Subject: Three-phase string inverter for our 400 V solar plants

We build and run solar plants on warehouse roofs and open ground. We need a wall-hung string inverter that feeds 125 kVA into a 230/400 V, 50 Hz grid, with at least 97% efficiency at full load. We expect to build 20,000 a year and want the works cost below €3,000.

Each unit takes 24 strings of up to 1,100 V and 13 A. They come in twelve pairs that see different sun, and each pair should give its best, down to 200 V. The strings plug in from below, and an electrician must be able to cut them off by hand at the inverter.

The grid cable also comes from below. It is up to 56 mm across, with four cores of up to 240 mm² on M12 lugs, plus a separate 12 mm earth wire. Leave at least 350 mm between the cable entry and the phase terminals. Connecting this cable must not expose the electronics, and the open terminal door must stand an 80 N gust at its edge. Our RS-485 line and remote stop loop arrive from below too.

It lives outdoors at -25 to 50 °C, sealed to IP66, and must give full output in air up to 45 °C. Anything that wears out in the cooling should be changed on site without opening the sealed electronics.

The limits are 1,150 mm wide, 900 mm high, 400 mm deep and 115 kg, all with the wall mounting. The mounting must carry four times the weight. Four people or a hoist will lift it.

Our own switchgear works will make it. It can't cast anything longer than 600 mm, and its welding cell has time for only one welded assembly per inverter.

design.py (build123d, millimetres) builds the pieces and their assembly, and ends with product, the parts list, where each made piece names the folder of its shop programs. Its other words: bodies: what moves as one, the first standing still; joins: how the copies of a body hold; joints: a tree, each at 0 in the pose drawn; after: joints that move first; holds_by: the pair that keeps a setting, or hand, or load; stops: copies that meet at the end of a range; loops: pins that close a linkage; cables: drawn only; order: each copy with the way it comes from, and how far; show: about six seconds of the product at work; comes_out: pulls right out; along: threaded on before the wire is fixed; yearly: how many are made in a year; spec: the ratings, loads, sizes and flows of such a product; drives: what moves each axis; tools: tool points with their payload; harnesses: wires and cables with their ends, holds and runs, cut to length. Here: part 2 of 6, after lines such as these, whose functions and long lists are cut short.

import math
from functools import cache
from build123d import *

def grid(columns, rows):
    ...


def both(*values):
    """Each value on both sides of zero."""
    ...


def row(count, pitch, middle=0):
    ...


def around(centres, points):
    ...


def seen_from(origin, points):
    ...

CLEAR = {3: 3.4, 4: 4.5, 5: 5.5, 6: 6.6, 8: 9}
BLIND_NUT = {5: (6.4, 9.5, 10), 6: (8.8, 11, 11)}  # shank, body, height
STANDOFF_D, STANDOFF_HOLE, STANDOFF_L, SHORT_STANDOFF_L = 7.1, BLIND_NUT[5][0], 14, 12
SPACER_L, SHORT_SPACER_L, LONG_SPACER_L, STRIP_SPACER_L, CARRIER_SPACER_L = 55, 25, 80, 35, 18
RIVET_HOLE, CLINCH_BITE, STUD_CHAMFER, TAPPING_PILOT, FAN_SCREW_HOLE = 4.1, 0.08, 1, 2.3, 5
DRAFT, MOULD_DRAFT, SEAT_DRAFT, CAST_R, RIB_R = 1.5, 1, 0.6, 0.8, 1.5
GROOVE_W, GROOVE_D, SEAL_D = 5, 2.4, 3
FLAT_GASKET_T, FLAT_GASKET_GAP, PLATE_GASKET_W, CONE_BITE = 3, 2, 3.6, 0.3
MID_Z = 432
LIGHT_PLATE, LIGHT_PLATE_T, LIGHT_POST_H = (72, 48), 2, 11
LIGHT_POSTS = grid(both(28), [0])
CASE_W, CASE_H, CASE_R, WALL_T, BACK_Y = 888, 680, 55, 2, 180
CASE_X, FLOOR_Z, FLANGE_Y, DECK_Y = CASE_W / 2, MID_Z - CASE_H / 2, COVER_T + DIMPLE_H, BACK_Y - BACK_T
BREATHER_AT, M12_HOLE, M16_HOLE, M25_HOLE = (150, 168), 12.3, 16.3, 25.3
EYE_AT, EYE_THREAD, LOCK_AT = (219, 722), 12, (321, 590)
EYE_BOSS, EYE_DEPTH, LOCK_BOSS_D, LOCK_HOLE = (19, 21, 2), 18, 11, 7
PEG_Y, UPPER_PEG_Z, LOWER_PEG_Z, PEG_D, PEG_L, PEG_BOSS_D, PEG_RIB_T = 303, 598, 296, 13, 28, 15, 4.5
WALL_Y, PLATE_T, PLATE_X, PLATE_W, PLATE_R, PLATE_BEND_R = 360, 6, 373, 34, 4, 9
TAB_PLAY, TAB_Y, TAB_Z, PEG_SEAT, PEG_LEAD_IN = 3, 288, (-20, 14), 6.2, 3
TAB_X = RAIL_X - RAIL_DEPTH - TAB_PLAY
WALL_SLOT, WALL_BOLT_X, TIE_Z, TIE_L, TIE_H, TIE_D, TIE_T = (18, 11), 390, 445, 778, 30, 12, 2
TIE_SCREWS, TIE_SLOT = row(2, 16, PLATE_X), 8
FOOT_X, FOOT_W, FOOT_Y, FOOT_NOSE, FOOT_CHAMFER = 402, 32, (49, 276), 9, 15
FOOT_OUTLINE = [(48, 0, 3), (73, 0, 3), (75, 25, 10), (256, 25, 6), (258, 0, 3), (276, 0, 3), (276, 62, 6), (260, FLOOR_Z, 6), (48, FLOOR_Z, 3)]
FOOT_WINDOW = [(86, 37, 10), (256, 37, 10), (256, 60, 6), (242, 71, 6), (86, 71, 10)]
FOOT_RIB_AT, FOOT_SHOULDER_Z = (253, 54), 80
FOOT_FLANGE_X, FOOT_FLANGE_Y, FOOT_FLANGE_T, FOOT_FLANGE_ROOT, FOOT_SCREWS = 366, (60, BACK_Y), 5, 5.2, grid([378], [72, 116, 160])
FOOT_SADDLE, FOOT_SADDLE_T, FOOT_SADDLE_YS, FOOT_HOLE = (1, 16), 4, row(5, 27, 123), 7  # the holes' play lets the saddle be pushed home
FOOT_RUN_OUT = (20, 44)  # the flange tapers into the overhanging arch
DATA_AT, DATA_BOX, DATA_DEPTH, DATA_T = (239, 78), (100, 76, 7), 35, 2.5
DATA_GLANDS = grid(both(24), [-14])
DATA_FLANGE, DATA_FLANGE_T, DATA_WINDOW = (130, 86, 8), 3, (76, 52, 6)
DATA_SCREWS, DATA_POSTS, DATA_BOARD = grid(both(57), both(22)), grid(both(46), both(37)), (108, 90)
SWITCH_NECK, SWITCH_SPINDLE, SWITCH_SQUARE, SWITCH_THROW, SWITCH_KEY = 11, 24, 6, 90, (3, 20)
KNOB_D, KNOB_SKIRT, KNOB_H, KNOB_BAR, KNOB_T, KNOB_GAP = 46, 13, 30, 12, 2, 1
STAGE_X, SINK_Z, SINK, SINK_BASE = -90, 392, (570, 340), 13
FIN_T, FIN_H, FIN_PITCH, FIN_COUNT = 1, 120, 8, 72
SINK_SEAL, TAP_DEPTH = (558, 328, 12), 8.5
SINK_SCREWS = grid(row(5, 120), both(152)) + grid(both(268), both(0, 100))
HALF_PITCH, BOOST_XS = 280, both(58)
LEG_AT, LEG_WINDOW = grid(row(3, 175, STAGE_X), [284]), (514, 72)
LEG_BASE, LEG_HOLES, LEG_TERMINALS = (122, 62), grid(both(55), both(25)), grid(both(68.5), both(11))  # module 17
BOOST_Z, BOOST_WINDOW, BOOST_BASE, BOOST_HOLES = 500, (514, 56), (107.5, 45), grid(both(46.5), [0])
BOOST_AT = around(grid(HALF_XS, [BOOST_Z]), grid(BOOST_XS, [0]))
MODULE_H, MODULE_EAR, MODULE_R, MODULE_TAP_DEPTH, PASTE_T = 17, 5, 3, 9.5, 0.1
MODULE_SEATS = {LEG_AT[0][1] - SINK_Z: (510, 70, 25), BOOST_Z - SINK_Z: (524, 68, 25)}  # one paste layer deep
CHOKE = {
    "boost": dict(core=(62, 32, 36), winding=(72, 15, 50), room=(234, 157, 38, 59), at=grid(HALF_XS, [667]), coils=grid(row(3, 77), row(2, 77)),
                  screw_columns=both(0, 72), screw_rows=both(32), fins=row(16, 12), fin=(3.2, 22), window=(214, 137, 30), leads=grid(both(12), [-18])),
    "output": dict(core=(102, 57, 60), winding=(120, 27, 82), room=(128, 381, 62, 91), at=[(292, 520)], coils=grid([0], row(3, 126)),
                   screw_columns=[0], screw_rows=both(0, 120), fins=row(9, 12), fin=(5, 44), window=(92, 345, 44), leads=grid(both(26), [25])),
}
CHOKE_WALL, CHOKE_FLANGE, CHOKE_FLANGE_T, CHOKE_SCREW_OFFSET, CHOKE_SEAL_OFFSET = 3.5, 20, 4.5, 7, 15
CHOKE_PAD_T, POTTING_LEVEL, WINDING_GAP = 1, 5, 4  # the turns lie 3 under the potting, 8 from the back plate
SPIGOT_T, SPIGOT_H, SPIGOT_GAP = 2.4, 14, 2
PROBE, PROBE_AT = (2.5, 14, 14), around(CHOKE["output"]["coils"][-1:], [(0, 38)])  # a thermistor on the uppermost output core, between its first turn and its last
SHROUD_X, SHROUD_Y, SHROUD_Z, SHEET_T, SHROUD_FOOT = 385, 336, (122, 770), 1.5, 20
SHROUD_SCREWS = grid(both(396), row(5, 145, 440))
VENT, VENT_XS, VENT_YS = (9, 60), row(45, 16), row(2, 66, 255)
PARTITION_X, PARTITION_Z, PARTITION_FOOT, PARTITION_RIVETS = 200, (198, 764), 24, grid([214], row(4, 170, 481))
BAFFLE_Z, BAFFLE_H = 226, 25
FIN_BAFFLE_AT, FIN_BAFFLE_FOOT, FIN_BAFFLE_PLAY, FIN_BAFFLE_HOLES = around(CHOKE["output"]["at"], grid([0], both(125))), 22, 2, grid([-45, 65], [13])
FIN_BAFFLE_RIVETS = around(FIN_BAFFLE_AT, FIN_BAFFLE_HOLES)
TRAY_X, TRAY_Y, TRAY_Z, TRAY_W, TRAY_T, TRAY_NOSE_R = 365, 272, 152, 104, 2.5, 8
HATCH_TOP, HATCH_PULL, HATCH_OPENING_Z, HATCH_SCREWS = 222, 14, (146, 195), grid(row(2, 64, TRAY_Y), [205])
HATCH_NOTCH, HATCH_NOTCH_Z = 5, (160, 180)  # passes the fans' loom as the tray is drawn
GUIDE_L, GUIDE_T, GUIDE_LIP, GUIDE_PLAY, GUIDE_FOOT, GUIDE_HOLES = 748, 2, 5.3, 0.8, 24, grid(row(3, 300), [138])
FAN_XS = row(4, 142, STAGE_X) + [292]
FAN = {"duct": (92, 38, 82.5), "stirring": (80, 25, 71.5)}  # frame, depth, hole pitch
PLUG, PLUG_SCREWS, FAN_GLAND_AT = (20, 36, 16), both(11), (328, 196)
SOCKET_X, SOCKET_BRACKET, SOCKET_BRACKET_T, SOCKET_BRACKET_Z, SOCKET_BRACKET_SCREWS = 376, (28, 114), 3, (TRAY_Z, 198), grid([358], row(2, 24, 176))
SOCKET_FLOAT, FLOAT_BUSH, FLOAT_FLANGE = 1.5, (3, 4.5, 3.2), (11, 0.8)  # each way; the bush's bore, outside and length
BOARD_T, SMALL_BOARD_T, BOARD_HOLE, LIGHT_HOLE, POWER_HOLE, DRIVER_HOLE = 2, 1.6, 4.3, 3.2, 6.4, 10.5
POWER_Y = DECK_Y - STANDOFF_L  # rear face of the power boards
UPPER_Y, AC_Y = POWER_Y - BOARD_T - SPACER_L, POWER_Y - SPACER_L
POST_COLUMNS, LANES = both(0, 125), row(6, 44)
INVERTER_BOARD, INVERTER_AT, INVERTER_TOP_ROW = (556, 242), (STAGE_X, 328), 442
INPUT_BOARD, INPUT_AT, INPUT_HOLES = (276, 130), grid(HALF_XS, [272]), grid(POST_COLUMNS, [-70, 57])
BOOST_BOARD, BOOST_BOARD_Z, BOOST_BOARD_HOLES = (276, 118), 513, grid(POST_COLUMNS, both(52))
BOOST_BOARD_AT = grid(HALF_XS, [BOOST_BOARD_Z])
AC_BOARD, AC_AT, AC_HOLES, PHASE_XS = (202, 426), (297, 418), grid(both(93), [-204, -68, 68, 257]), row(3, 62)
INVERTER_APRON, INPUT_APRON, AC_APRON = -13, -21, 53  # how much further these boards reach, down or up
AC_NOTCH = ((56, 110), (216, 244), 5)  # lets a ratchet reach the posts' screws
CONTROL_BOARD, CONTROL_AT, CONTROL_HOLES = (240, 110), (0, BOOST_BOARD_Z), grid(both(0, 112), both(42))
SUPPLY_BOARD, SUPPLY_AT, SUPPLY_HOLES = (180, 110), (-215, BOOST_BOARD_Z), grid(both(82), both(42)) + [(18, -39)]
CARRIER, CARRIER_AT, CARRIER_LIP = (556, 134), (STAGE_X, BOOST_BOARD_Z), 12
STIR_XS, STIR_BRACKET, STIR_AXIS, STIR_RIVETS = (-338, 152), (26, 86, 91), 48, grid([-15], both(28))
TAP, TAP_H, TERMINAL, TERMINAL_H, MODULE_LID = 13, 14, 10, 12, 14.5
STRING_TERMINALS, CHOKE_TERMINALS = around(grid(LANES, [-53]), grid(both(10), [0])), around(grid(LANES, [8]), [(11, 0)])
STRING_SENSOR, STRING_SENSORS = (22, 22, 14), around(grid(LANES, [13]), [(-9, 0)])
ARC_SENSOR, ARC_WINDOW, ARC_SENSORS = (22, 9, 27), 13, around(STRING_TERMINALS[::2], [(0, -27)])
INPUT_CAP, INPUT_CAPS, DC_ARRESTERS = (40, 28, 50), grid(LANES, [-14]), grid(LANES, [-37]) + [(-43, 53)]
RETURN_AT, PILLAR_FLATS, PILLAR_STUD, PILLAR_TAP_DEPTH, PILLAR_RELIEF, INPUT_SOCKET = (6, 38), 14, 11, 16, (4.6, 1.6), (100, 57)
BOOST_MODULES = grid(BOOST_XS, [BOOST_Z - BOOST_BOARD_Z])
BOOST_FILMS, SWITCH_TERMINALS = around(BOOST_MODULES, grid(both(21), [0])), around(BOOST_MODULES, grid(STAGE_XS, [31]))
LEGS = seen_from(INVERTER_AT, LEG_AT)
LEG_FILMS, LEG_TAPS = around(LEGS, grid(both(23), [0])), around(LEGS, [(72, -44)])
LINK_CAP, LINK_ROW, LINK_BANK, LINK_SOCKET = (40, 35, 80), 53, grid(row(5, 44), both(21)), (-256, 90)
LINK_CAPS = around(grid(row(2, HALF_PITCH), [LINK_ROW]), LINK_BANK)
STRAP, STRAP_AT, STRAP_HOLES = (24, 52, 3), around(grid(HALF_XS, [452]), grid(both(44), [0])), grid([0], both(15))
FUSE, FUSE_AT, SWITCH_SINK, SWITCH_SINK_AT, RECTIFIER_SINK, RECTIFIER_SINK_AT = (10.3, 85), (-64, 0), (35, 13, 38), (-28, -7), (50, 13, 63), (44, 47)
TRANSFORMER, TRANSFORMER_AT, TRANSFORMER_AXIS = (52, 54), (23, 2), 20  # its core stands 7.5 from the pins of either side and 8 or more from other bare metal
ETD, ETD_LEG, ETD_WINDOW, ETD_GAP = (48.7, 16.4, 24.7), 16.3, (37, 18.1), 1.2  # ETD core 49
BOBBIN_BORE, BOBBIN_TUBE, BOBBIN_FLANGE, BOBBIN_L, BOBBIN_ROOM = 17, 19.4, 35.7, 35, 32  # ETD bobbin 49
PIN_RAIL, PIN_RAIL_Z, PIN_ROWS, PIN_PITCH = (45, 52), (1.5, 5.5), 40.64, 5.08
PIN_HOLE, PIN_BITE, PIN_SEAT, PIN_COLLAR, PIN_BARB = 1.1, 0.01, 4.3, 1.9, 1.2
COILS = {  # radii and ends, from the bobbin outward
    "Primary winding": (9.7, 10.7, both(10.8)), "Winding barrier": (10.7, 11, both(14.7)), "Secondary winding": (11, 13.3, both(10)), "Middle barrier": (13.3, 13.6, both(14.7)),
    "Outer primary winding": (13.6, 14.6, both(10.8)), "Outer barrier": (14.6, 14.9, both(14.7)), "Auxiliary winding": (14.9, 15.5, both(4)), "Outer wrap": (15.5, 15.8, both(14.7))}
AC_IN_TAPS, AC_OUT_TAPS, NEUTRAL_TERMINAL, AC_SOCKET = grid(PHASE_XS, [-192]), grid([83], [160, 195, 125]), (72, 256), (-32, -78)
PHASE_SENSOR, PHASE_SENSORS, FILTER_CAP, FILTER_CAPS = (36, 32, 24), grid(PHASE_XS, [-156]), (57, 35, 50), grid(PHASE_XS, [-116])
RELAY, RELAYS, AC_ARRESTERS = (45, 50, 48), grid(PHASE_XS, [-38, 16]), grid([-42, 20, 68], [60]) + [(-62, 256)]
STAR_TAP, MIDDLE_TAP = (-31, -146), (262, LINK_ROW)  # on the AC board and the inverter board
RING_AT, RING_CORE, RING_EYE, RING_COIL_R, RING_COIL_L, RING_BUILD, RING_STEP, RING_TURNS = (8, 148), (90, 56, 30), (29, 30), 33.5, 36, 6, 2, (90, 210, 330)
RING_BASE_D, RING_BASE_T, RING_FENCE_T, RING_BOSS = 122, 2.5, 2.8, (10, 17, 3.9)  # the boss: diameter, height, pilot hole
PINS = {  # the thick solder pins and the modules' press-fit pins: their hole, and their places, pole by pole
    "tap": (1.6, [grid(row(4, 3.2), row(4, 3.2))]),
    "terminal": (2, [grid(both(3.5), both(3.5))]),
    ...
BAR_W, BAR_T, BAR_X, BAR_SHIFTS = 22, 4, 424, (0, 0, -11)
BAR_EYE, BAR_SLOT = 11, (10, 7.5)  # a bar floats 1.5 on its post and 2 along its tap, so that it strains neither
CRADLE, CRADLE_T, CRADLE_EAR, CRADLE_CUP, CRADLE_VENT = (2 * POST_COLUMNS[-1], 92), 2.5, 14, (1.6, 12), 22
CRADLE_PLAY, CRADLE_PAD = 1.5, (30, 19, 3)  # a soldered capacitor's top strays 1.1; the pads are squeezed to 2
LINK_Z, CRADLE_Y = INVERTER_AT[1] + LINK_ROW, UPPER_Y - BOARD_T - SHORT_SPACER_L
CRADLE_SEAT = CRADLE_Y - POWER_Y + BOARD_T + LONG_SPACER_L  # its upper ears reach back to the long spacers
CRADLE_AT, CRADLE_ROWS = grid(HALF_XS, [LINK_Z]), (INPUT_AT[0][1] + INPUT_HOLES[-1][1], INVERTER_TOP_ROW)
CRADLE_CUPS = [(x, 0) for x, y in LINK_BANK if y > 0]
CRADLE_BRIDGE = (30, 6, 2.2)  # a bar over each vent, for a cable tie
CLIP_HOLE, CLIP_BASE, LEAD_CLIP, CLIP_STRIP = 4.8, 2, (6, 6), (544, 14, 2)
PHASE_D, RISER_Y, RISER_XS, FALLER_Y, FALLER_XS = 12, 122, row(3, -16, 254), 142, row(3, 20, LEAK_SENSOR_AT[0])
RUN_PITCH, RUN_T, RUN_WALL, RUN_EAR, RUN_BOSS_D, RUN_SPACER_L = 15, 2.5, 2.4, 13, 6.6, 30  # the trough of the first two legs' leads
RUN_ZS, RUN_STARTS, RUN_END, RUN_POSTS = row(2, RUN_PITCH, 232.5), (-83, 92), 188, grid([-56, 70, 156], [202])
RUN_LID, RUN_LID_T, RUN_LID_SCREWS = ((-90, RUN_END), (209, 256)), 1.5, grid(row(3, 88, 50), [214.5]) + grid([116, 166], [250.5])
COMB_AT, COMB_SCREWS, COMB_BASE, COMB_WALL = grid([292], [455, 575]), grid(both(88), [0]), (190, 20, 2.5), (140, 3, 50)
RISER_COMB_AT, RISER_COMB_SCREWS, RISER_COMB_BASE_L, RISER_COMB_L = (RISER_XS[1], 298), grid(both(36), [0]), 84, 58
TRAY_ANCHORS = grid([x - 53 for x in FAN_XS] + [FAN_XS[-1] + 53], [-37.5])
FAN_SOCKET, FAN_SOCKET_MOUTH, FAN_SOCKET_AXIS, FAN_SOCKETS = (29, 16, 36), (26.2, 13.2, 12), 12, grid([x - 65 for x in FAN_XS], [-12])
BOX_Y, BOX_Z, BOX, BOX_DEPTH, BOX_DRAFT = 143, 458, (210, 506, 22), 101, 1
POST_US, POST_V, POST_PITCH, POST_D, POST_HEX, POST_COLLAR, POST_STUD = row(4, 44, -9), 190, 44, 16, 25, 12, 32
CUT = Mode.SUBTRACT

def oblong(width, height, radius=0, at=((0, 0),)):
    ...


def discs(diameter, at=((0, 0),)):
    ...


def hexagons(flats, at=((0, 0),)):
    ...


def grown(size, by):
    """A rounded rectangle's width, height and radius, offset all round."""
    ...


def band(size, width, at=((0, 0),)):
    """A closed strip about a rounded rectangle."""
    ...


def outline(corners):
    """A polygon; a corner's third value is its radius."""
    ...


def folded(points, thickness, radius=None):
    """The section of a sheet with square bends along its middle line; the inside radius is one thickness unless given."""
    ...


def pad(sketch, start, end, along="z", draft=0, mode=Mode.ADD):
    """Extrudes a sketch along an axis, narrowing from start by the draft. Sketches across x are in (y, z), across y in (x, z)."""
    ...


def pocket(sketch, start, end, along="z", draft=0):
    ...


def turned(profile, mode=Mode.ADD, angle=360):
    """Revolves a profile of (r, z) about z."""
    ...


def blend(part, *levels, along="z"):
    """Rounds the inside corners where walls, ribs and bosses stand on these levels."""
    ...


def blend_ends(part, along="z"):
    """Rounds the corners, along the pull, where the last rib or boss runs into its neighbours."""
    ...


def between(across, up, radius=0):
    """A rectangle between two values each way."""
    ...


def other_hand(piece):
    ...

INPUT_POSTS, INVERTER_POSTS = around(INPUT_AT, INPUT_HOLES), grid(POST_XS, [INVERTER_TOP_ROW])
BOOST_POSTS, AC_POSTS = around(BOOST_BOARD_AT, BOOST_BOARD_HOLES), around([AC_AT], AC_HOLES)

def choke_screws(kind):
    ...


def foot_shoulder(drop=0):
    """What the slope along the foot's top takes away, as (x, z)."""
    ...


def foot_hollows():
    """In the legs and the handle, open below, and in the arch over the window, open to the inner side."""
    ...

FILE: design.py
@cache
def make_foot_right():
    """A hollow foot that is a handle too; x = 0 is its inner face."""
    nose, seat, edge, tail = FOOT_Y[0], FLOOR_Z - FOOT_FLANGE_T, FOOT_FLANGE_X - FOOT_X, FOOT_FLANGE_Y[1] + FOOT_RUN_OUT[1]
    with BuildPart() as part:
        pad(outline(FOOT_OUTLINE), 0, FOOT_W, "x", MOULD_DRAFT)
        pocket(outline(FOOT_WINDOW), FOOT_W, 0, "x", MOULD_DRAFT)
        pad(oblong(14, 3.4, 0, [FOOT_RIB_AT]), 0, FOOT_W - 2, "x", MOULD_DRAFT)
        blend_ends(part, "x")
        pocket(outline([(0, nose - 5), (FOOT_W, nose - 5), (FOOT_W, nose + FOOT_NOSE), (FOOT_W / 2, nose - 1, 12), (0, nose + FOOT_NOSE)]), 0, FLOOR_Z)
        pocket(foot_shoulder(), *FOOT_Y, "y")
        pad(between((FOOT_FLANGE_Y[0], tail), row(2, 2 * FOOT_FLANGE_ROOT, FLOOR_Z), 2), 0, edge, "x", SEAT_DRAFT)
        pocket(outline([(edge, BACK_Y), (-FOOT_RUN_OUT[0], BACK_Y, 10), (-1, tail), (edge, tail)]), FLOOR_Z, seat - 1)
        split(bisect_by=Plane.XY.offset(FLOOR_Z), keep=Keep.BOTTOM)
        for y in FOOT_SADDLE_YS:  # these ribs cradle the housing's corner over the toes, the last under the back plate; the screws only keep the foot on
            pad(between(FOOT_SADDLE, row(2, FOOT_SADDLE_T, y), RIB_R), FLOOR_Z - 1, FLOOR_Z + CASE_R / 4, draft=DRAFT)
            fillet(part.edges(Select.NEW), CAST_R)
        pocket(discs(2 * CASE_R, [(CASE_X - CASE_R - FOOT_X, FLOOR_Z + CASE_R)]), *FOOT_Y, "y")
        pocket(discs(FOOT_HOLE, seen_from((FOOT_X, 0), FOOT_SCREWS)), FLOOR_Z, seat)
        add(foot_hollows(), mode=CUT)
    return part.part


def make_foot_left():
    return other_hand(make_foot_right())


def peg_slot():
    """Open above, with a lead-in; the origin is the peg's axis."""
    half, top = PEG_D / 2, TAB_Z[1]
    with BuildSketch() as sketch:
        add(outline([(0, half - PEG_SEAT), (half, half - PEG_SEAT), (half, top - PEG_LEAD_IN), (half + PEG_LEAD_IN, top), (0, top)]))
        mirror(about=Plane.YZ)
        add(discs(PEG_D, [(0, half - PEG_SEAT)]))
    return sketch.sketch


def wall_plate_pressing():
    """An upright of the wall bracket; each of its two arms takes a rail's peg and has a wall bolt of its own. y = 0 is the wall, z = 0 the tie bar."""
    edges, half = row(2, PLATE_W, PLATE_X), PLATE_T / 2
    arm = folded([(edges[0], -half), (TAB_X - half, -half), (TAB_X - half, TAB_Y - WALL_Y)], PLATE_T, PLATE_BEND_R)
    pegs = (LOWER_PEG_Z - TIE_Z, UPPER_PEG_Z - TIE_Z)
    with BuildPart() as part:
        pad(between(edges, pegs), 0, -PLATE_T, "y")
        for z in pegs:
            pad(arm, z + TAB_Z[0], z + TAB_Z[1])
        fillet(part.edges().filter_by(Axis.Y).filter_by_position(Axis.X, 0, edges[1] + PLATE_R), PLATE_R)
        fillet(part.edges().filter_by(Axis.X).group_by(Axis.Y)[0], PLATE_R)
        for z in pegs:
            pocket(Pos(PEG_Y - WALL_Y, z) * peg_slot(), TAB_X, TAB_X - PLATE_T, "x")
            pocket(oblong(*WALL_SLOT, WALL_SLOT[1] / 2, [(WALL_BOLT_X, z + sum(TAB_Z) / 2)]), 0, -PLATE_T, "y")  # for a wall bolt M10
        pocket(discs(LOCK_HOLE, seen_from((WALL_Y, TIE_Z), [LOCK_AT])), TAB_X, TAB_X - PLATE_T, "x")  # the lock screw's tip keeps the peg in its slot
    return part.part


@cache
def make_wall_plate_right():
    with BuildPart() as part:
        add(wall_plate_pressing())
        pocket(discs(5, grid(TIE_SCREWS, [0])), 0, -PLATE_T, "y")  # M5
    return part.part


def make_wall_plate_left():
    return other_hand(make_wall_plate_right())


def make_tie_bar():
    edge, web = (TIE_H - TIE_T) / 2, -TIE_T / 2
    with BuildPart() as part:
        pad(folded([(-TIE_D, -edge), (web, -edge), (web, edge), (-TIE_D, edge)], TIE_T), -TIE_L / 2, TIE_L / 2, "x")
        pocket(oblong(TIE_SLOT, CLEAR[5], CLEAR[5] / 2, grid(both(*TIE_SCREWS), [0])), 0, -TIE_T, "y")  # sets the bracket to the rails' width
    return part.part


def make_data_box():
    """The cap over the data terminals; z = 0 is its sealing face."""
    with BuildPart() as part:
        pad(oblong(*DATA_FLANGE), 0, -DATA_FLANGE_T, draft=MOULD_DRAFT)
        pad(oblong(*DATA_BOX), 0, -DATA_DEPTH, draft=MOULD_DRAFT)
        fillet(part.edges().group_by(Axis.Z)[0], 2)
        pocket(oblong(*grown(DATA_BOX, -DATA_T)), 0, DATA_T - DATA_DEPTH, draft=MOULD_DRAFT)
        blend(part, -DATA_FLANGE_T, DATA_T - DATA_DEPTH)
        pocket(discs(M25_HOLE, DATA_GLANDS), 0, -DATA_DEPTH)  # gland hole M25
        pad(discs(9, DATA_SCREWS), 0, FLAT_GASKET_GAP)  # stops for the gasket
        pocket(discs(CLEAR[5], DATA_SCREWS), FLAT_GASKET_GAP, -DATA_FLANGE_T)
    return part.part


def make_data_gasket():
    with BuildPart() as part:
        pad(oblong(*DATA_FLANGE), 0, -FLAT_GASKET_T)
        pocket(oblong(*grown(DATA_WINDOW, 3)), 0, -FLAT_GASKET_T)
        pocket(discs(9.5, DATA_SCREWS), 0, -FLAT_GASKET_T)
    return part.part


def make_switch_knob():
    """A skirt over the switch's nut with a hollow bar; a square drives the spindle."""
    seat = SWITCH_SPINDLE - WALL_T - KNOB_GAP
    bar = (KNOB_BAR, KNOB_D - 6, 5)
    half, near, far = KNOB_BAR / 2 - KNOB_T, SWITCH_SQUARE / 2 + KNOB_T, bar[1] / 2 - KNOB_T
    with BuildPart() as part:
        pad(discs(KNOB_D), 0, KNOB_SKIRT, draft=MOULD_DRAFT)
        pad(oblong(*bar), KNOB_SKIRT, KNOB_H, draft=MOULD_DRAFT)
        fillet(part.edges().group_by(Axis.Z)[-1], 2)
        pocket(discs(KNOB_D - 2 * KNOB_T), 0, KNOB_SKIRT - KNOB_T, draft=MOULD_DRAFT)
        blend(part, KNOB_SKIRT, KNOB_SKIRT - KNOB_T)
        for turn in (0, 180):
            pocket(Rot(0, 0, turn) * outline([(-half, near, 1), (half, near, 1), (half, far, 3), (-half, far, 3)]), KNOB_SKIRT - KNOB_T, KNOB_H - KNOB_T, draft=MOULD_DRAFT)
        pocket(oblong(SWITCH_SQUARE + 0.25, SWITCH_SQUARE + 0.25), KNOB_SKIRT - KNOB_T, seat, draft=SEAT_DRAFT)
        pocket(discs(6.5), KNOB_H, seat + KNOB_T, draft=MOULD_DRAFT)
        pocket(discs(CLEAR[3]), seat, KNOB_H)
    return part.part


# ---------------------------------------------------------------- heat sink and chokes

def groove_seal(size):
    """A round cord, moulded to its groove's shape; z = 0 is the groove's floor."""
    with BuildPart() as part:
        sweep(Plane.YZ * discs(SEAL_D, [(size[1] / 2, SEAL_D / 2)]), Pos(0, 0, SEAL_D / 2) * oblong(*size).wire())
    return part.part


SINK_TAPS = SINK_SCREWS + seen_from((STAGE_X, SINK_Z), around(LEG_AT, LEG_HOLES) + around(BOOST_AT, BOOST_HOLES))
FIN_XS = [(FIN_T - SINK[0]) / 2 + k * FIN_PITCH for k in range(FIN_COUNT)]


def make_heat_sink():
    """Skived from one block; z = 0 is the face for the back plate, with two finely milled seats for the modules (sink 17)."""
    with BuildPart() as part:
        pad(oblong(*SINK), 0, -SINK_BASE)
        pocket(band(SINK_SEAL, GROOVE_W), 0, -GROOVE_D)
        for y, seat in MODULE_SEATS.items():
            pocket(oblong(*seat, [(0, y)]), 0, -PASTE_T)
        pocket(discs(5, SINK_TAPS), 0, -TAP_DEPTH)  # M5
        pad(oblong(FIN_T, SINK[1], 0, grid(FIN_XS, [0])), -SINK_BASE, -SINK_BASE - FIN_H)
    return part.part


def make_sink_seal():
    return groove_seal(SINK_SEAL)


def spigot_d(kind):
    return CHOKE[kind]["winding"][1] - 2 * SPIGOT_GAP


def choke_room(kind):
    """The pocket of a choke box, with a hollow spigot that locates each coil."""
    choke = CHOKE[kind]
    depth = choke["room"][3]
    with BuildPart() as part:
        pad(oblong(*choke["room"][:3]), 0, -depth, draft=DRAFT)
        fillet(part.edges().group_by(Axis.Z)[0], 2)
        pocket(discs(spigot_d(kind), choke["coils"]), -depth, SPIGOT_H - depth, draft=DRAFT)
        pad(discs(spigot_d(kind) - 2 * SPIGOT_T, choke["coils"]), -depth, SPIGOT_H - depth, draft=-2 * DRAFT)
        *wells, floor = part.faces().group_by(Axis.Z)[0].sort_by(SortBy.AREA)
        fillet([edge for rim in [*wells, *floor.inner_wires()] for edge in rim.edges()], CAST_R)
    return part.part


def choke_box(kind):
    """A finned tub with a sealing flange at z = 0."""
    choke = CHOKE[kind]
    room, floor, (fin_t, fin_h) = choke["room"], -choke["room"][3] - CHOKE_WALL, choke["fin"]
    with BuildPart() as part:
        pad(oblong(*grown(room, CHOKE_WALL)), 0, floor, draft=DRAFT)
        fillet(part.edges().group_by(Axis.Z)[0], 4)
        pad(oblong(*grown(room, CHOKE_FLANGE)), 0, -CHOKE_FLANGE_T, draft=DRAFT)
        pad(discs(11, choke_screws(kind)), 0, -TAP_DEPTH - 5, draft=DRAFT)
        pad(oblong(fin_t, room[1] - room[2], fin_t / 2, grid(choke["fins"], [0])), floor, floor - fin_h, draft=DRAFT)
        add(choke_room(kind), mode=CUT)
        pocket(band(grown(room, CHOKE_SEAL_OFFSET), GROOVE_W), 0, -GROOVE_D)
        blend(part, -GROOVE_D, -CHOKE_FLANGE_T, floor)
        pocket(discs(5, choke_screws(kind)), 0, -TAP_DEPTH)  # M5
    return part.part


def ring_section(size, radius):
    outside, bore, height = size
    return [(bore / 2, -height / 2, radius), (outside / 2, -height / 2, radius), (outside / 2, height / 2, radius), (bore / 2, height / 2, radius)]


def ring_core(size):
    with BuildPart() as part:
        turned(ring_section(size, 1.5))
    return part.part


def wound_ring(kind):
    """Core and turns together; the gap lies between the first turn and the last, where the leads rise."""
    outside, _, height = CHOKE[kind]["winding"]
    with BuildPart() as part:
        turned(ring_section(CHOKE[kind]["winding"], 8))
        pocket(between(both(WINDING_GAP / 2), (math.copysign(outside, CHOKE[kind]["leads"][0][1]), 0)), CHOKE[kind]["core"][2] / 2 - 3, height)
        add(ring_core(CHOKE[kind]["core"]))
    return part.part


def choke_winding(kind):
    """The room that the turns fill round the core."""
    with BuildPart() as part:
        add(wound_ring(kind))
        add(ring_core(CHOKE[kind]["core"]), mode=CUT)
    return part.part


def coil_depth(kind):
    """From the box's flange to the middle of its coils."""
    return CHOKE[kind]["room"][3] - CHOKE_PAD_T - CHOKE[kind]["winding"][2] / 2


def choke_pad(kind):
    with BuildPart() as part:
        pad(discs(CHOKE[kind]["winding"][0] - 6), 0, CHOKE_PAD_T)
        pocket(discs(spigot_d(kind) + 2), 0, CHOKE_PAD_T)
    return part.part


def choke_potting(kind):
    choke = CHOKE[kind]
    with BuildPart() as part:
        add(choke_room(kind))
        split(bisect_by=Plane.XY.offset(-POTTING_LEVEL), keep=Keep.BOTTOM)
        with Locations(*choke["coils"]):
            add(Pos(0, 0, -coil_depth(kind)) * wound_ring(kind), mode=CUT)
            add(Pos(0, 0, -choke["room"][3]) * choke_pad(kind), mode=CUT)
    return part.part


def make_boost_box():
    return choke_box("boost")


def make_boost_seal():
    return groove_seal(grown(CHOKE["boost"]["room"], CHOKE_SEAL_OFFSET))


def make_boost_core():
    return ring_core(CHOKE["boost"]["core"])


def make_boost_winding():
    """One tracker's choke: 900 uH without load and 430 or more at 30 A, whose peaks stay under 45 A for 550 V into 1000."""
    return choke_winding("boost")


def make_boost_pad():
    return choke_pad("boost")


def make_boost_potting():
    return choke_potting("boost")


def make_output_box():
    return choke_box("output")


def make_output_seal():
    return groove_seal(grown(CHOKE["output"]["room"], CHOKE_SEAL_OFFSET))


def make_output_core():
    return ring_core(CHOKE["output"]["core"])


def make_output_winding():
    """One phase's choke: 135 uH without load, 57 at the crest of 256 A."""
    return choke_winding("output")


def make_output_pad():
    return choke_pad("output")


def make_output_potting():
    with BuildPart() as part:
        add(choke_potting("output"))
        pocket(oblong(*PROBE[:2], 0, PROBE_AT), -POTTING_LEVEL, -POTTING_LEVEL - PROBE[2])
    return part.part


def make_filter_core():
    """The common-mode choke's ring of wound ribbon."""
    with BuildPart() as part:
        turned(ring_section(RING_CORE, 0))
    return part.part


def make_filter_winding():
    """L1 or L2 of the common-mode choke, laid right-handed. From its relay it rises outside the ring at +y and dives through it; the last turn leaves under it at -y."""
    eye = (*RING_EYE, 2.5)
    with BuildPart() as part:
        pad(band(grown(eye, RING_BUILD / 2), RING_BUILD), -RING_COIL_L / 2, RING_COIL_L / 2, "y")
        pocket(between((0, RING_EYE[0]), (0, RING_EYE[1])), -RING_COIL_L / 2, RING_STEP - RING_COIL_L / 2, "y")
    return part.part


def make_filter_winding_l3():
    """Laid left-handed: it starts at -y, so that no lanes cross on the board, yet dives through the ring as the other two do, and the load's flux cancels."""
    with BuildPart() as part:
        add(make_filter_winding())
        mirror(about=Plane.XZ, mode=Mode.REPLACE)
    return part.part


RING_LEADS = {turn: tuple(Vector(RING_CORE[0] / 2 + RING_BUILD, 0).rotate(Axis.Z, turn))[:2] for turn in RING_TURNS}


def make_filter_base():
    """Keeps the common-mode choke's windings off the board and apart, and carries its core on three seats; it is screwed to the board, z = 0."""
    outside, bore, height = RING_CORE
    (boss_d, boss_h, pilot), seat = RING_BOSS, RING_BASE_T + RING_BUILD
    with BuildPart() as part:
        pad(discs(RING_BASE_D), 0, RING_BASE_T, draft=MOULD_DRAFT)
        with PolarLocations(0, len(RING_TURNS), RING_TURNS[0] + 60):
            pad(between((0, outside / 2 + 2), both(RING_FENCE_T / 2)), RING_BASE_T, seat, draft=SEAT_DRAFT)
            pad(between((-RING_FENCE_T / 4, bore / 2 - 0.2), both(RING_FENCE_T / 2)), RING_BASE_T, seat + height + RING_BUILD, draft=SEAT_DRAFT)
        pad(discs(boss_d), RING_BASE_T, boss_h, draft=MOULD_DRAFT)
        blend(part, RING_BASE_T)
        pocket(discs(pilot), 0, boss_h - RING_BASE_T, draft=SEAT_DRAFT)
        for turn, at in RING_LEADS.items():
            pocket(pin_holes("winding", [at], turn), 0, RING_BASE_T)
    return part.part


# ---------------------------------------------------------------- air duct

DUCT_DEPTH = SHROUD_Y - SHEET_T - BACK_Y

def make_shroud():
    """A folded hood with inlet slots below and outlet slots above; y = 0 is the back plate, z = 0 the housing's middle."""
    def here(points):
        return seen_from((0, MID_Z), points)

    low, high = (z - MID_Z for z in SHROUD_Z)
    half, bend = SHEET_T / 2, 2 * SHEET_T
    side, foot, rear = SHROUD_X - half, SHROUD_X + SHROUD_FOOT, DUCT_DEPTH + half
    with BuildPart() as part:
        pad(folded([(-foot, half), (-side, half), (-side, rear), (side, rear), (side, half), (foot, half)], SHEET_T), low + bend, high - bend)
        pad(folded([(0, low + half), (rear, low + half), (rear, high - half), (0, high - half)], SHEET_T), bend - SHROUD_X, SHROUD_X - bend, "x")
        pocket(oblong(3 * bend, 3 * bend, 0, grid(both(SHROUD_X), [low, high])), DUCT_DEPTH - bend, DUCT_DEPTH + SHEET_T, "y")  # corner reliefs
        pocket(discs(CLEAR[5] + 0.5, here(SHROUD_SCREWS)), 0, SHEET_T, "y")
        pocket(discs(RIVET_HOLE, here(PARTITION_RIVETS + FIN_BAFFLE_RIVETS + GUIDE_HOLES)), DUCT_DEPTH, DUCT_DEPTH + SHEET_T, "y")
        hatch = between(row(2, TRAY_W + 2, TRAY_Y - BACK_Y), [z - MID_Z for z in HATCH_OPENING_Z], 1)
        pocket(hatch, -SHROUD_X, SHEET_T - SHROUD_X, "x")
        pocket(between(row(2, 2 * HATCH_NOTCH, TRAY_Y - TRAY_W / 2 - BACK_Y), [z - MID_Z for z in HATCH_NOTCH_Z], 3), -SHROUD_X, SHEET_T - SHROUD_X, "x")
        pocket(discs(BLIND_NUT[5][0], seen_from((BACK_Y, MID_Z), HATCH_SCREWS)), -SHROUD_X, SHEET_T - SHROUD_X, "x")
        pocket(oblong(*VENT, VENT[0] / 2, seen_from((0, BACK_Y), grid(VENT_XS, VENT_YS))), low, high)
    return part.part


def make_partition():
    """Parts the heat sink's duct from the output chokes'; y = 0 is the shroud."""
    half = SHEET_T / 2
    with BuildPart() as part:
        pad(folded([(half, 1 - DUCT_DEPTH), (half, -half), (PARTITION_FOOT, -half)], SHEET_T), 0, PARTITION_Z[1] - PARTITION_Z[0])
        pocket(discs(RIVET_HOLE, seen_from((PARTITION_X, PARTITION_Z[0]), PARTITION_RIVETS)), 0, -SHEET_T, "y")
    return part.part


def make_air_baffle():
    """A foam strip that keeps the air from passing behind the fins."""
    with BuildPart() as part:
        pad(between((SINK_BASE + FIN_H - DUCT_DEPTH, 0), (0, BAFFLE_H)), -SINK[0] / 2, SINK[0] / 2, "x")
    return part.part


def make_fin_baffle():
    """Shuts the output chokes' duct behind and beside their box's fins, so that the air passes between them and along its walls; y = 0 is the shroud."""
    choke, half, play = CHOKE["output"], SHEET_T / 2, FIN_BAFFLE_PLAY
    floor = choke["room"][3] + CHOKE_WALL + play - DUCT_DEPTH
    partition, foot, side = (x - choke["at"][0][0] for x in (PARTITION_X + SHEET_T + play, PARTITION_X + PARTITION_FOOT + play, SHROUD_X - SHEET_T - play))
    with BuildPart() as part:
        pad(folded([(floor, half), (-half, half), (-half, FIN_BAFFLE_FOOT)], SHEET_T), foot, side, "x")
        pad(between((partition, foot), (floor, -4 * SHEET_T)), 0, SHEET_T)
        pocket(oblong(2 * (choke["fins"][-1] + play) + choke["fin"][0], 2 * choke["fin"][1], play, [(0, floor)]), 0, SHEET_T)
        fillet(part.edges().filter_by(Axis.Z).group_by(Axis.Y)[0], play)
        pocket(discs(RIVET_HOLE, FIN_BAFFLE_HOLES), 0, -SHEET_T, "y")
    return part.part


def tray_guide(reach):
    """An extrusion with a groove for the tray's edge, which lies reach from the wall at y = 0; the tray runs on z = 0."""
    t, root, tip, top = GUIDE_T, reach - GUIDE_PLAY, reach - GUIDE_PLAY + GUIDE_LIP, TRAY_T + GUIDE_PLAY
    section = [(0, -GUIDE_FOOT), (t, -GUIDE_FOOT), (t, -t, 1.5), (tip, -t), (tip, 0), (root, 0), (root, top), (tip, top), (tip, top + t), (root - t, top + t, 1), (root - t, 0, 1), (0, 0)]
    with BuildPart() as part:
        pad(outline(section), -GUIDE_L / 2, GUIDE_L / 2, "x")
    return part.part


def make_front_guide():
    with BuildPart() as part:
        add(tray_guide(TRAY_Y - TRAY_W / 2 - BACK_Y))
        pocket(discs(CLEAR[5], seen_from((0, TRAY_Z), GUIDE_HOLES)), 0, GUIDE_T, "y")
    return part.part


def make_rear_guide():
    with BuildPart() as part:
        add(tray_guide(BACK_Y + DUCT_DEPTH - TRAY_Y - TRAY_W / 2))
        pocket(discs(RIVET_HOLE, seen_from((0, TRAY_Z), GUIDE_HOLES)), 0, GUIDE_T, "y")
    return part.part


def make_socket_bracket():
    """Carries the tray's socket on the back plate, y = 0, so that the fans' cable is wired and sealed before the shroud goes on; z = 0 is the socket's axis.
    It stands on the front guide, level with the tray's track, and the socket floats in its two wide holes."""
    (foot, reach), half = SOCKET_BRACKET, SOCKET_BRACKET_T / 2
    with BuildPart() as part:
        pad(folded([(-foot, half), (half, half), (half, reach)], SOCKET_BRACKET_T), *[z - PLUG_Z for z in SOCKET_BRACKET_Z])
        fillet(part.edges().filter_by(Axis.X).group_by(Axis.Y)[-1] + part.edges().filter_by(Axis.Y).group_by(Axis.X)[0], PLATE_R)
        pocket(discs(CLEAR[5] + 1, seen_from((SOCKET_X, PLUG_Z), SOCKET_BRACKET_SCREWS)), 0, SOCKET_BRACKET_T, "y")
        pocket(discs(FLOAT_BUSH[1] + 2 * SOCKET_FLOAT, around([(TRAY_Y - BACK_Y, 0)], grid(PLUG_SCREWS, [0]))), 0, SOCKET_BRACKET_T, "x")
    return part.part


def fan_holes(kind):
    return grid(both(FAN[kind][2] / 2), both(FAN[kind][2] / 2))


def make_fan_tray():
    """A drawer whose upturned end shuts the opening in the shroud and has a lip to pull on."""
    half = TRAY_T / 2
    end, top = -SHROUD_X - half, HATCH_TOP - TRAY_Z - half
    fans = grid(FAN_XS, [0])
    with BuildPart() as part:
        pad(folded([(TRAY_X, half), (end, half), (end, top), (-SHROUD_X - HATCH_PULL, top)], TRAY_T), -TRAY_W / 2, TRAY_W / 2, "y")
        fillet(part.edges().filter_by(Axis.Z).group_by(Axis.X)[-1], TRAY_NOSE_R)  # lead-in for the guides
        fillet(part.edges().filter_by(Axis.Z).group_by(Axis.X)[0], TRAY_NOSE_R / 2)
        pocket(discs(FAN["duct"][0] - 6, fans), 0, TRAY_T)
        pocket(discs(FAN_SCREW_HOLE, around(fans, fan_holes("duct"))), 0, TRAY_T)
        pocket(discs(CLIP_HOLE, FAN_SOCKETS), 0, TRAY_T)
        pocket(discs(STANDOFF_D, TRAY_ANCHORS), 0, TRAY_T)
        pocket(discs(CLEAR[3], grid([TRAY_X - PLUG[0] / 2], PLUG_SCREWS)), 0, TRAY_T)
        pocket(discs(CLEAR[5], seen_from((TRAY_Y, TRAY_Z), HATCH_SCREWS)), -SHROUD_X, -SHROUD_X - TRAY_T, "x")
    return part.part


# ---------------------------------------------------------------- boards and bars

def pin_holes(kind, at=((0, 0),), turn=0, play=0):
    hole, poles = PINS[kind]
    return discs(hole - play, around(at, [tuple(Vector(pin).rotate(Axis.Z, turn))[:2] for pole in poles for pin in pole]))


def board(size, screws, thickness, *holes, screw_hole=BOARD_HOLE, apron=0):
    with BuildPart() as part:
        pad(oblong(size[0], size[1] + abs(apron), 3, [(0, apron / 2)]), 0, thickness)
        for sketch in [discs(screw_hole, screws), *holes]:
            pocket(sketch, 0, thickness)
    return part.part


INVERTER_HOLES = seen_from(INVERTER_AT, INPUT_POSTS + INVERTER_POSTS + RUN_POSTS)
LEG_SCREWS, BOOST_SCREWS = around(LEGS, LEG_HOLES), around(BOOST_MODULES, BOOST_HOLES)  # put in through the boards, which go in and come out with their modules
STRAP_TAPS, RETURN_TAPS = around(STRAP_AT, STRAP_HOLES), around(INPUT_AT, [RETURN_AT])
LINK_TAPS, BOOST_TAPS = seen_from(INVERTER_AT, STRAP_TAPS[::2] + RETURN_TAPS), seen_from(BOOST_BOARD_AT[0], STRAP_TAPS[1:4:2])


def make_inverter_board():
    """Three bridge legs with their gate drivers, and the split DC link."""
    return board(INVERTER_BOARD, INVERTER_HOLES, BOARD_T, discs(POWER_HOLE, around(LEGS, LEG_TERMINALS)), discs(DRIVER_HOLE, LEG_SCREWS),
                 pin_holes("tap", [*LINK_TAPS, *LEG_TAPS, MIDDLE_TAP]), pin_holes("link capacitor", LINK_CAPS, 90), pin_holes("leg module", LEGS), apron=INVERTER_APRON)


def make_boost_board():
    return board(BOOST_BOARD, BOOST_BOARD_HOLES, BOARD_T, discs(DRIVER_HOLE, BOOST_SCREWS), pin_holes("tap", BOOST_TAPS), pin_holes("terminal", SWITCH_TERMINALS),
                 pin_holes("boost module", BOOST_MODULES))


def make_input_board():
    return board(INPUT_BOARD, INPUT_HOLES, BOARD_T, discs(POWER_HOLE, [RETURN_AT]), pin_holes("terminal", STRING_TERMINALS + CHOKE_TERMINALS),
                 pin_holes("arrester", DC_ARRESTERS), pin_holes("string sensor", STRING_SENSORS), pin_holes("arc sensor", ARC_SENSORS), apron=INPUT_APRON)


def make_return_pillar():
    """Carries six trackers' common minus, 180 A, from a tap on the inverter board, z = 0, to the input board."""
    top, (relief, relief_l) = SPACER_L - TAP_H, PILLAR_RELIEF
    with BuildPart() as part:
        pad(hexagons(PILLAR_FLATS), 0, top)
        pad(discs(relief), 0, -relief_l)
        pad(discs(6), -relief_l, -PILLAR_STUD)  # M6
        chamfer(part.edges().group_by(Axis.Z)[0], STUD_CHAMFER)
        pocket(discs(6), top, top - PILLAR_TAP_DEPTH)  # M6
    return part.part


def make_ac_board():
    return board(AC_BOARD, AC_HOLES, BOARD_T, pin_holes("tap", [*AC_IN_TAPS, STAR_TAP, *AC_OUT_TAPS]), pin_holes("terminal", [NEUTRAL_TERMINAL]),
                 pin_holes("phase sensor", PHASE_SENSORS), pin_holes("relay", RELAYS), pin_holes("arrester", AC_ARRESTERS), discs(FAN_SCREW_HOLE, [RING_AT]),
                 *[pin_holes("winding", around([RING_AT], [at]), turn) for turn, at in RING_LEADS.items()], between(*AC_NOTCH), apron=AC_APRON)


def make_control_board():
    return board(CONTROL_BOARD, CONTROL_HOLES, SMALL_BOARD_T)


def make_supply_board():
    return board(SUPPLY_BOARD, SUPPLY_HOLES, SMALL_BOARD_T, pin_holes("fuse", [FUSE_AT], 90), pin_holes("rectifier sink", [RECTIFIER_SINK_AT]),
                 pin_holes("rectifier sink", [SWITCH_SINK_AT], 180), pin_holes("transformer", [TRANSFORMER_AT]))


def make_data_board():
    return board(DATA_BOARD, DATA_POSTS, SMALL_BOARD_T)


def make_light_board():
    return board(LIGHT_PLATE, LIGHT_POSTS, SMALL_BOARD_T, screw_hole=LIGHT_HOLE)


CARRIER_POSTS = around([CONTROL_AT], CONTROL_HOLES) + around([SUPPLY_AT], SUPPLY_HOLES)
STIR_AT, CLIP_STRIP_AT = grid(STIR_XS, [CARRIER_AT[1]]), grid([STAGE_X], sorted({z for _, z in BOOST_POSTS}))
STRIP_POSTS, STRIP_CLIPS = (around(grid(row(2, HALF_PITCH), [0]), grid(columns, [0])) for columns in (POST_COLUMNS, LANES))


def make_clip_strip():
    """Carries the clips of the boost chokes' leads, open to the fitter; the carrier goes on over them."""
    length, width, thickness = CLIP_STRIP
    with BuildPart() as part:
        pad(oblong(length, width, 3), 0, thickness)
        pocket(discs(CLEAR[4], STRIP_POSTS), 0, thickness)
        pocket(discs(CLIP_HOLE, STRIP_CLIPS), 0, thickness)
    return part.part


def make_carrier():
    """Shields the control and supply boards from the boost stage, and carries them."""
    edge, half = (CARRIER[1] - SHEET_T) / 2, SHEET_T / 2
    with BuildPart() as part:
        pad(folded([(-edge, CARRIER_LIP), (-edge, half), (edge, half), (edge, CARRIER_LIP)], SHEET_T), -CARRIER[0] / 2, CARRIER[0] / 2, "x")
        pocket(discs(CLEAR[4], seen_from(CARRIER_AT, BOOST_POSTS)), 0, SHEET_T)
        pocket(discs(STANDOFF_D, seen_from(CARRIER_AT, CARRIER_POSTS)), 0, SHEET_T)
        pocket(discs(RIVET_HOLE, seen_from(CARRIER_AT, around(STIR_AT, STIR_RIVETS))), 0, SHEET_T)
    return part.part


def make_fan_bracket():
    foot, width, height = STIR_BRACKET
    half, axis = SHEET_T / 2, [(0, STIR_AXIS)]
    with BuildPart() as part:
        pad(folded([(-foot, half), (-half, half), (-half, height)], SHEET_T), -width / 2, width / 2, "y")
        pocket(discs(FAN["stirring"][0] - 4, axis), 0, -SHEET_T, "x")
        pocket(discs(FAN_SCREW_HOLE, around(axis, fan_holes("stirring"))), 0, -SHEET_T, "x")
        pocket(discs(RIVET_HOLE, STIR_RIVETS), 0, SHEET_T)
    return part.part


def make_capacitor_cradle():
    """Steadies the free ends of ten link capacitors, two to a loose cup with a foam pad, and carries the signal cables on its tie bridges; z = 0 is its rear face."""
    (wall, depth), cups = CRADLE_CUP, CRADLE_CUPS
    cup = grown((LINK_CAP[1], LINK_CAP[0] + 2 * LINK_BANK[-1][1], 1.5), CRADLE_PLAY)
    low, high = (z - LINK_Z for z in CRADLE_ROWS)
    with BuildSketch() as plate:
        add(oblong(*CRADLE))
        add(oblong(CRADLE_EAR, high - low + CRADLE_EAR, CRADLE_EAR / 2, grid(POST_COLUMNS, [(low + high) / 2])))
        fillet(plate.vertices().filter_by(lambda corner: abs(abs(corner.Y) - CRADLE[1] / 2) < 0.01), 4)
    with BuildPart() as part:
        pad(plate.sketch, 0, CRADLE_T, draft=MOULD_DRAFT)
        pad(oblong(*grown(cup, wall), cups), 0, -depth, draft=MOULD_DRAFT)
        pocket(oblong(*cup, cups), -depth, 0, draft=MOULD_DRAFT)
        pocket(oblong(*grown(cup, 0.6), cups), -depth, 2.5 - depth, draft=20)  # lead-ins
        pad(oblong(wall, high - low - CRADLE_EAR - 4, wall / 2, grid(POST_COLUMNS[::2], [(low + high) / 2])), 0, -7, draft=MOULD_DRAFT)
        blend(part, 0)
        pad(discs(CRADLE_EAR - 1, grid(POST_COLUMNS, [high])), 0, CRADLE_SEAT, draft=MOULD_DRAFT)
        pocket(discs(9, grid(POST_COLUMNS, [high])), CRADLE_T, CRADLE_SEAT + CRADLE_T, draft=MOULD_DRAFT)
        pocket(discs(CRADLE_VENT, LINK_BANK), 0, CRADLE_T, draft=MOULD_DRAFT)
        pad(oblong(*CRADLE_BRIDGE[:2], RIB_R, LINK_BANK), CRADLE_T, CRADLE_T + CRADLE_BRIDGE[2], draft=MOULD_DRAFT)
        pocket(discs(CLEAR[4], grid(POST_COLUMNS, [low, high])), CRADLE_SEAT, CRADLE_T)
    return part.part


def make_cradle_pad():
    """Foam at its free thickness; it holds two capacitors' tops wherever they were soldered."""
    with BuildPart() as part:
        pad(oblong(*CRADLE_PAD[:2], 2), 0, CRADLE_PAD[2])
    return part.part


def make_lead_trough():
    """Holds the first two legs' leads apart, against a fault's 3 N a mm, all along their run between the boards. z = 0 is its seat on three spacers, y = 0 the first lane."""
    posts, bosses = (seen_from((0, RUN_ZS[0]), points) for points in (RUN_POSTS, RUN_LID_SCREWS))
    edge, top = (RUN_PITCH + RUN_WALL) / 2, RUN_T + PHASE_D
    with BuildSketch() as plan:
        for k, start in enumerate(RUN_STARTS):
            add(between((start, RUN_END), (-edge, edge + k * RUN_PITCH)))
    with BuildPart() as part:
        pad(plan.sketch, 0, top, draft=SEAT_DRAFT)
        pad(discs(RUN_BOSS_D, bosses), 0, top, draft=SEAT_DRAFT)
        for x, y in posts:
            pad(between(row(2, RUN_EAR, x), (y - RUN_EAR / 2, 0), 4), 0, RUN_T, draft=MOULD_DRAFT)
        pocket(oblong(4 * RUN_END, RUN_PITCH - RUN_WALL, 0, grid([0], (0, RUN_PITCH))), top, RUN_T, draft=SEAT_DRAFT)
        fillet(part.edges(Select.LAST).filter_by(Axis.X).group_by(Axis.Z)[0], CAST_R)
        pocket(discs(TAPPING_PILOT + 0.2, bosses), top, RUN_T, draft=SEAT_DRAFT)
        pocket(discs(CLEAR[4], posts), 0, RUN_T)
    return part.part


def make_trough_lid():
    """Shuts the leads in, and is their barrier to the input boards' pins."""
    with BuildPart() as part:
        pad(between(RUN_LID[0], [z - RUN_ZS[0] for z in RUN_LID[1]], 3), 0, RUN_LID_T)
        pocket(discs(CLEAR[3], seen_from((0, RUN_ZS[0]), RUN_LID_SCREWS)), 0, RUN_LID_T)
    return part.part


def comb(base_length, length, screws, leads):
    """Holds the output chokes' leads apart against a fault's forces; the AC board shuts its slots."""
    _, thickness, height = COMB_WALL
    with BuildPart() as gussets:
        pad(oblong(2.2, COMB_BASE[1], 0, grid(both(0, length / 2 - 4), [0])), COMB_BASE[2], height, draft=SEAT_DRAFT)
        pad(outline([(1 - COMB_BASE[1] / 2, 0), (COMB_BASE[1] / 2 - 1, 0), (0, height)]), *both(length / 2), "x", mode=Mode.INTERSECT)
    with BuildPart() as part:
        pad(oblong(base_length, COMB_BASE[1], 5), 0, COMB_BASE[2], draft=MOULD_DRAFT)
        pad(oblong(length, thickness), COMB_BASE[2], height, draft=SEAT_DRAFT)
        blend(part, COMB_BASE[2])
        add(gussets.part)
        for x, z in leads:
            low, half = z - PHASE_D / 2, PHASE_D / 2
            pocket(outline([(x - half, low, half - 0.5), (x + half, low, half - 0.5), (x + half + 0.5, height), (x - half - 0.5, height)]), *both(thickness), "y")
        pocket(discs(CLEAR[4], screws), 0, COMB_BASE[2])
    return part.part


def make_lead_comb():
    leads = grid(RISER_XS[::2], [POWER_Y - RISER_Y]) + grid(FALLER_XS[1:], [POWER_Y - FALLER_Y])
    return comb(COMB_BASE[0], COMB_WALL[0], COMB_SCREWS, seen_from((COMB_AT[0][0], 0), leads))


def make_riser_comb():
    """Takes all three legs' leads where they turn up to the chokes."""
    return comb(RISER_COMB_BASE_L, RISER_COMB_L, RISER_COMB_SCREWS, seen_from((RISER_COMB_AT[0], 0), grid(RISER_XS, [POWER_Y - RISER_Y])))


def make_link_strap():
    with BuildPart() as part:
        pad(oblong(*STRAP[:2], 3), 0, STRAP[2])
        pocket(discs(CLEAR[6], STRAP_HOLES), 0, STRAP[2])
    return part.part


def ac_bar(phase):
    """From a terminal post, the origin, down the housing's wall and round to its tap on the AC board. The rear one steps clear of the back plate's nuts."""
    tap_x, tap_z = seen_from((BAR_X, BOX_Z + POST_V), around([AC_AT], AC_OUT_TAPS))[phase]
    tab = AC_Y - BOARD_T - TAP_H - BAR_T / 2 - BOX_Y - POST_US[phase]
    half, shift = BAR_W / 2, BAR_SHIFTS[phase]
    with BuildPart() as part:
        pad(between((shift - half, half), both(half), 3), 0, -BAR_T, "x")
        pad(between(row(2, BAR_W, shift), (tap_z - half, half), 3), 0, -BAR_T, "x")
        pad(folded([(-BAR_T / 2, shift), (-BAR_T / 2, tab), (tap_x - half, tab)], BAR_T), tap_z - half, tap_z + half)
        pocket(discs(BAR_EYE), 0, -BAR_T, "x")
        pocket(oblong(*BAR_SLOT, BAR_SLOT[1], [(tap_x, tap_z)]), tab - BAR_T, tab + BAR_T, "y")
    return part.part


def make_ac_bar_l1():
    return ac_bar(0)


def make_ac_bar_l2():
    return ac_bar(1)


def make_ac_bar_l3():
    return ac_bar(2)


# ---------------------------------------------------------------- supply transformer

TRANSFORMER_PINS = [pin for pole in PINS["transformer"][1] for pin in pole]


def make_transformer_core():
    """One half; z = 0 is the ground face of its outer legs. The middle leg's gap gives the primary 600 uH."""
    across, depth = ETD_WINDOW
    with BuildPart() as part:
        pad(oblong(*ETD[:2], 0.8), 0, -ETD[2])
        pocket(discs(across), 0, -depth)
        pad(discs(ETD_LEG), -depth, -ETD_GAP / 2)
    return part.part


def bobbin_moulding():
    """Its axis is x; under each flange lies a rail for the pins, and over it two shelves on which the core is glued."""
    rail = between(both(PIN_RAIL[1] / 2), [z - TRANSFORMER_AXIS for z in PIN_RAIL_Z], 0.5)
    shelves = [between(row(2, 8, y), (-ETD[1] / 2 - 1.5, -ETD[1] / 2)) for y in both(9.5)]
    with BuildPart() as part:
        for side in (-1, 1):
            pad(discs(BOBBIN_FLANGE), side * BOBBIN_ROOM / 2, side * BOBBIN_L / 2, "x", MOULD_DRAFT)
            for sketch in [rail, *shelves]:
                pad(sketch, side * BOBBIN_ROOM / 2, side * PIN_RAIL[0] / 2, "x", MOULD_DRAFT)
        for side in (-1, 1):
            pocket(oblong(BOBBIN_ROOM, 2 * PIN_RAIL[1]), 0, side * TRANSFORMER_AXIS, draft=-SEAT_DRAFT)
        pad(discs(BOBBIN_TUBE), *both(BOBBIN_L / 2), "x")
        for side in (-1, 1):
            pocket(discs(BOBBIN_BORE), 0, side * BOBBIN_L / 2, "x", -MOULD_DRAFT)
    return part.part


def make_transformer_bobbin():
    with BuildPart() as part:
        add(bobbin_moulding())
        pocket(discs(PIN_HOLE, TRANSFORMER_PINS), -TRANSFORMER_AXIS, PIN_SEAT - TRANSFORMER_AXIS)  # a press fit
    return part.part


def transformer_coil(name):
    inside, outside, ends = COILS[name]
    with BuildPart() as part:
        pad(discs(2 * outside), *ends, "x")
        pocket(discs(2 * inside), *ends, "x")
    return part.part


def make_primary_winding():
    """The half at the switch, in one layer; all four windings are of triple-insulated wire. With the secondary between the halves, the leakage is 5.5 uH."""
    return transformer_coil("Primary winding")


def make_winding_barrier():
    return transformer_coil("Winding barrier")


def make_secondary_winding():
    """Gives 24 V, 10 A."""
    return transformer_coil("Secondary winding")


def make_middle_barrier():
    return transformer_coil("Middle barrier")
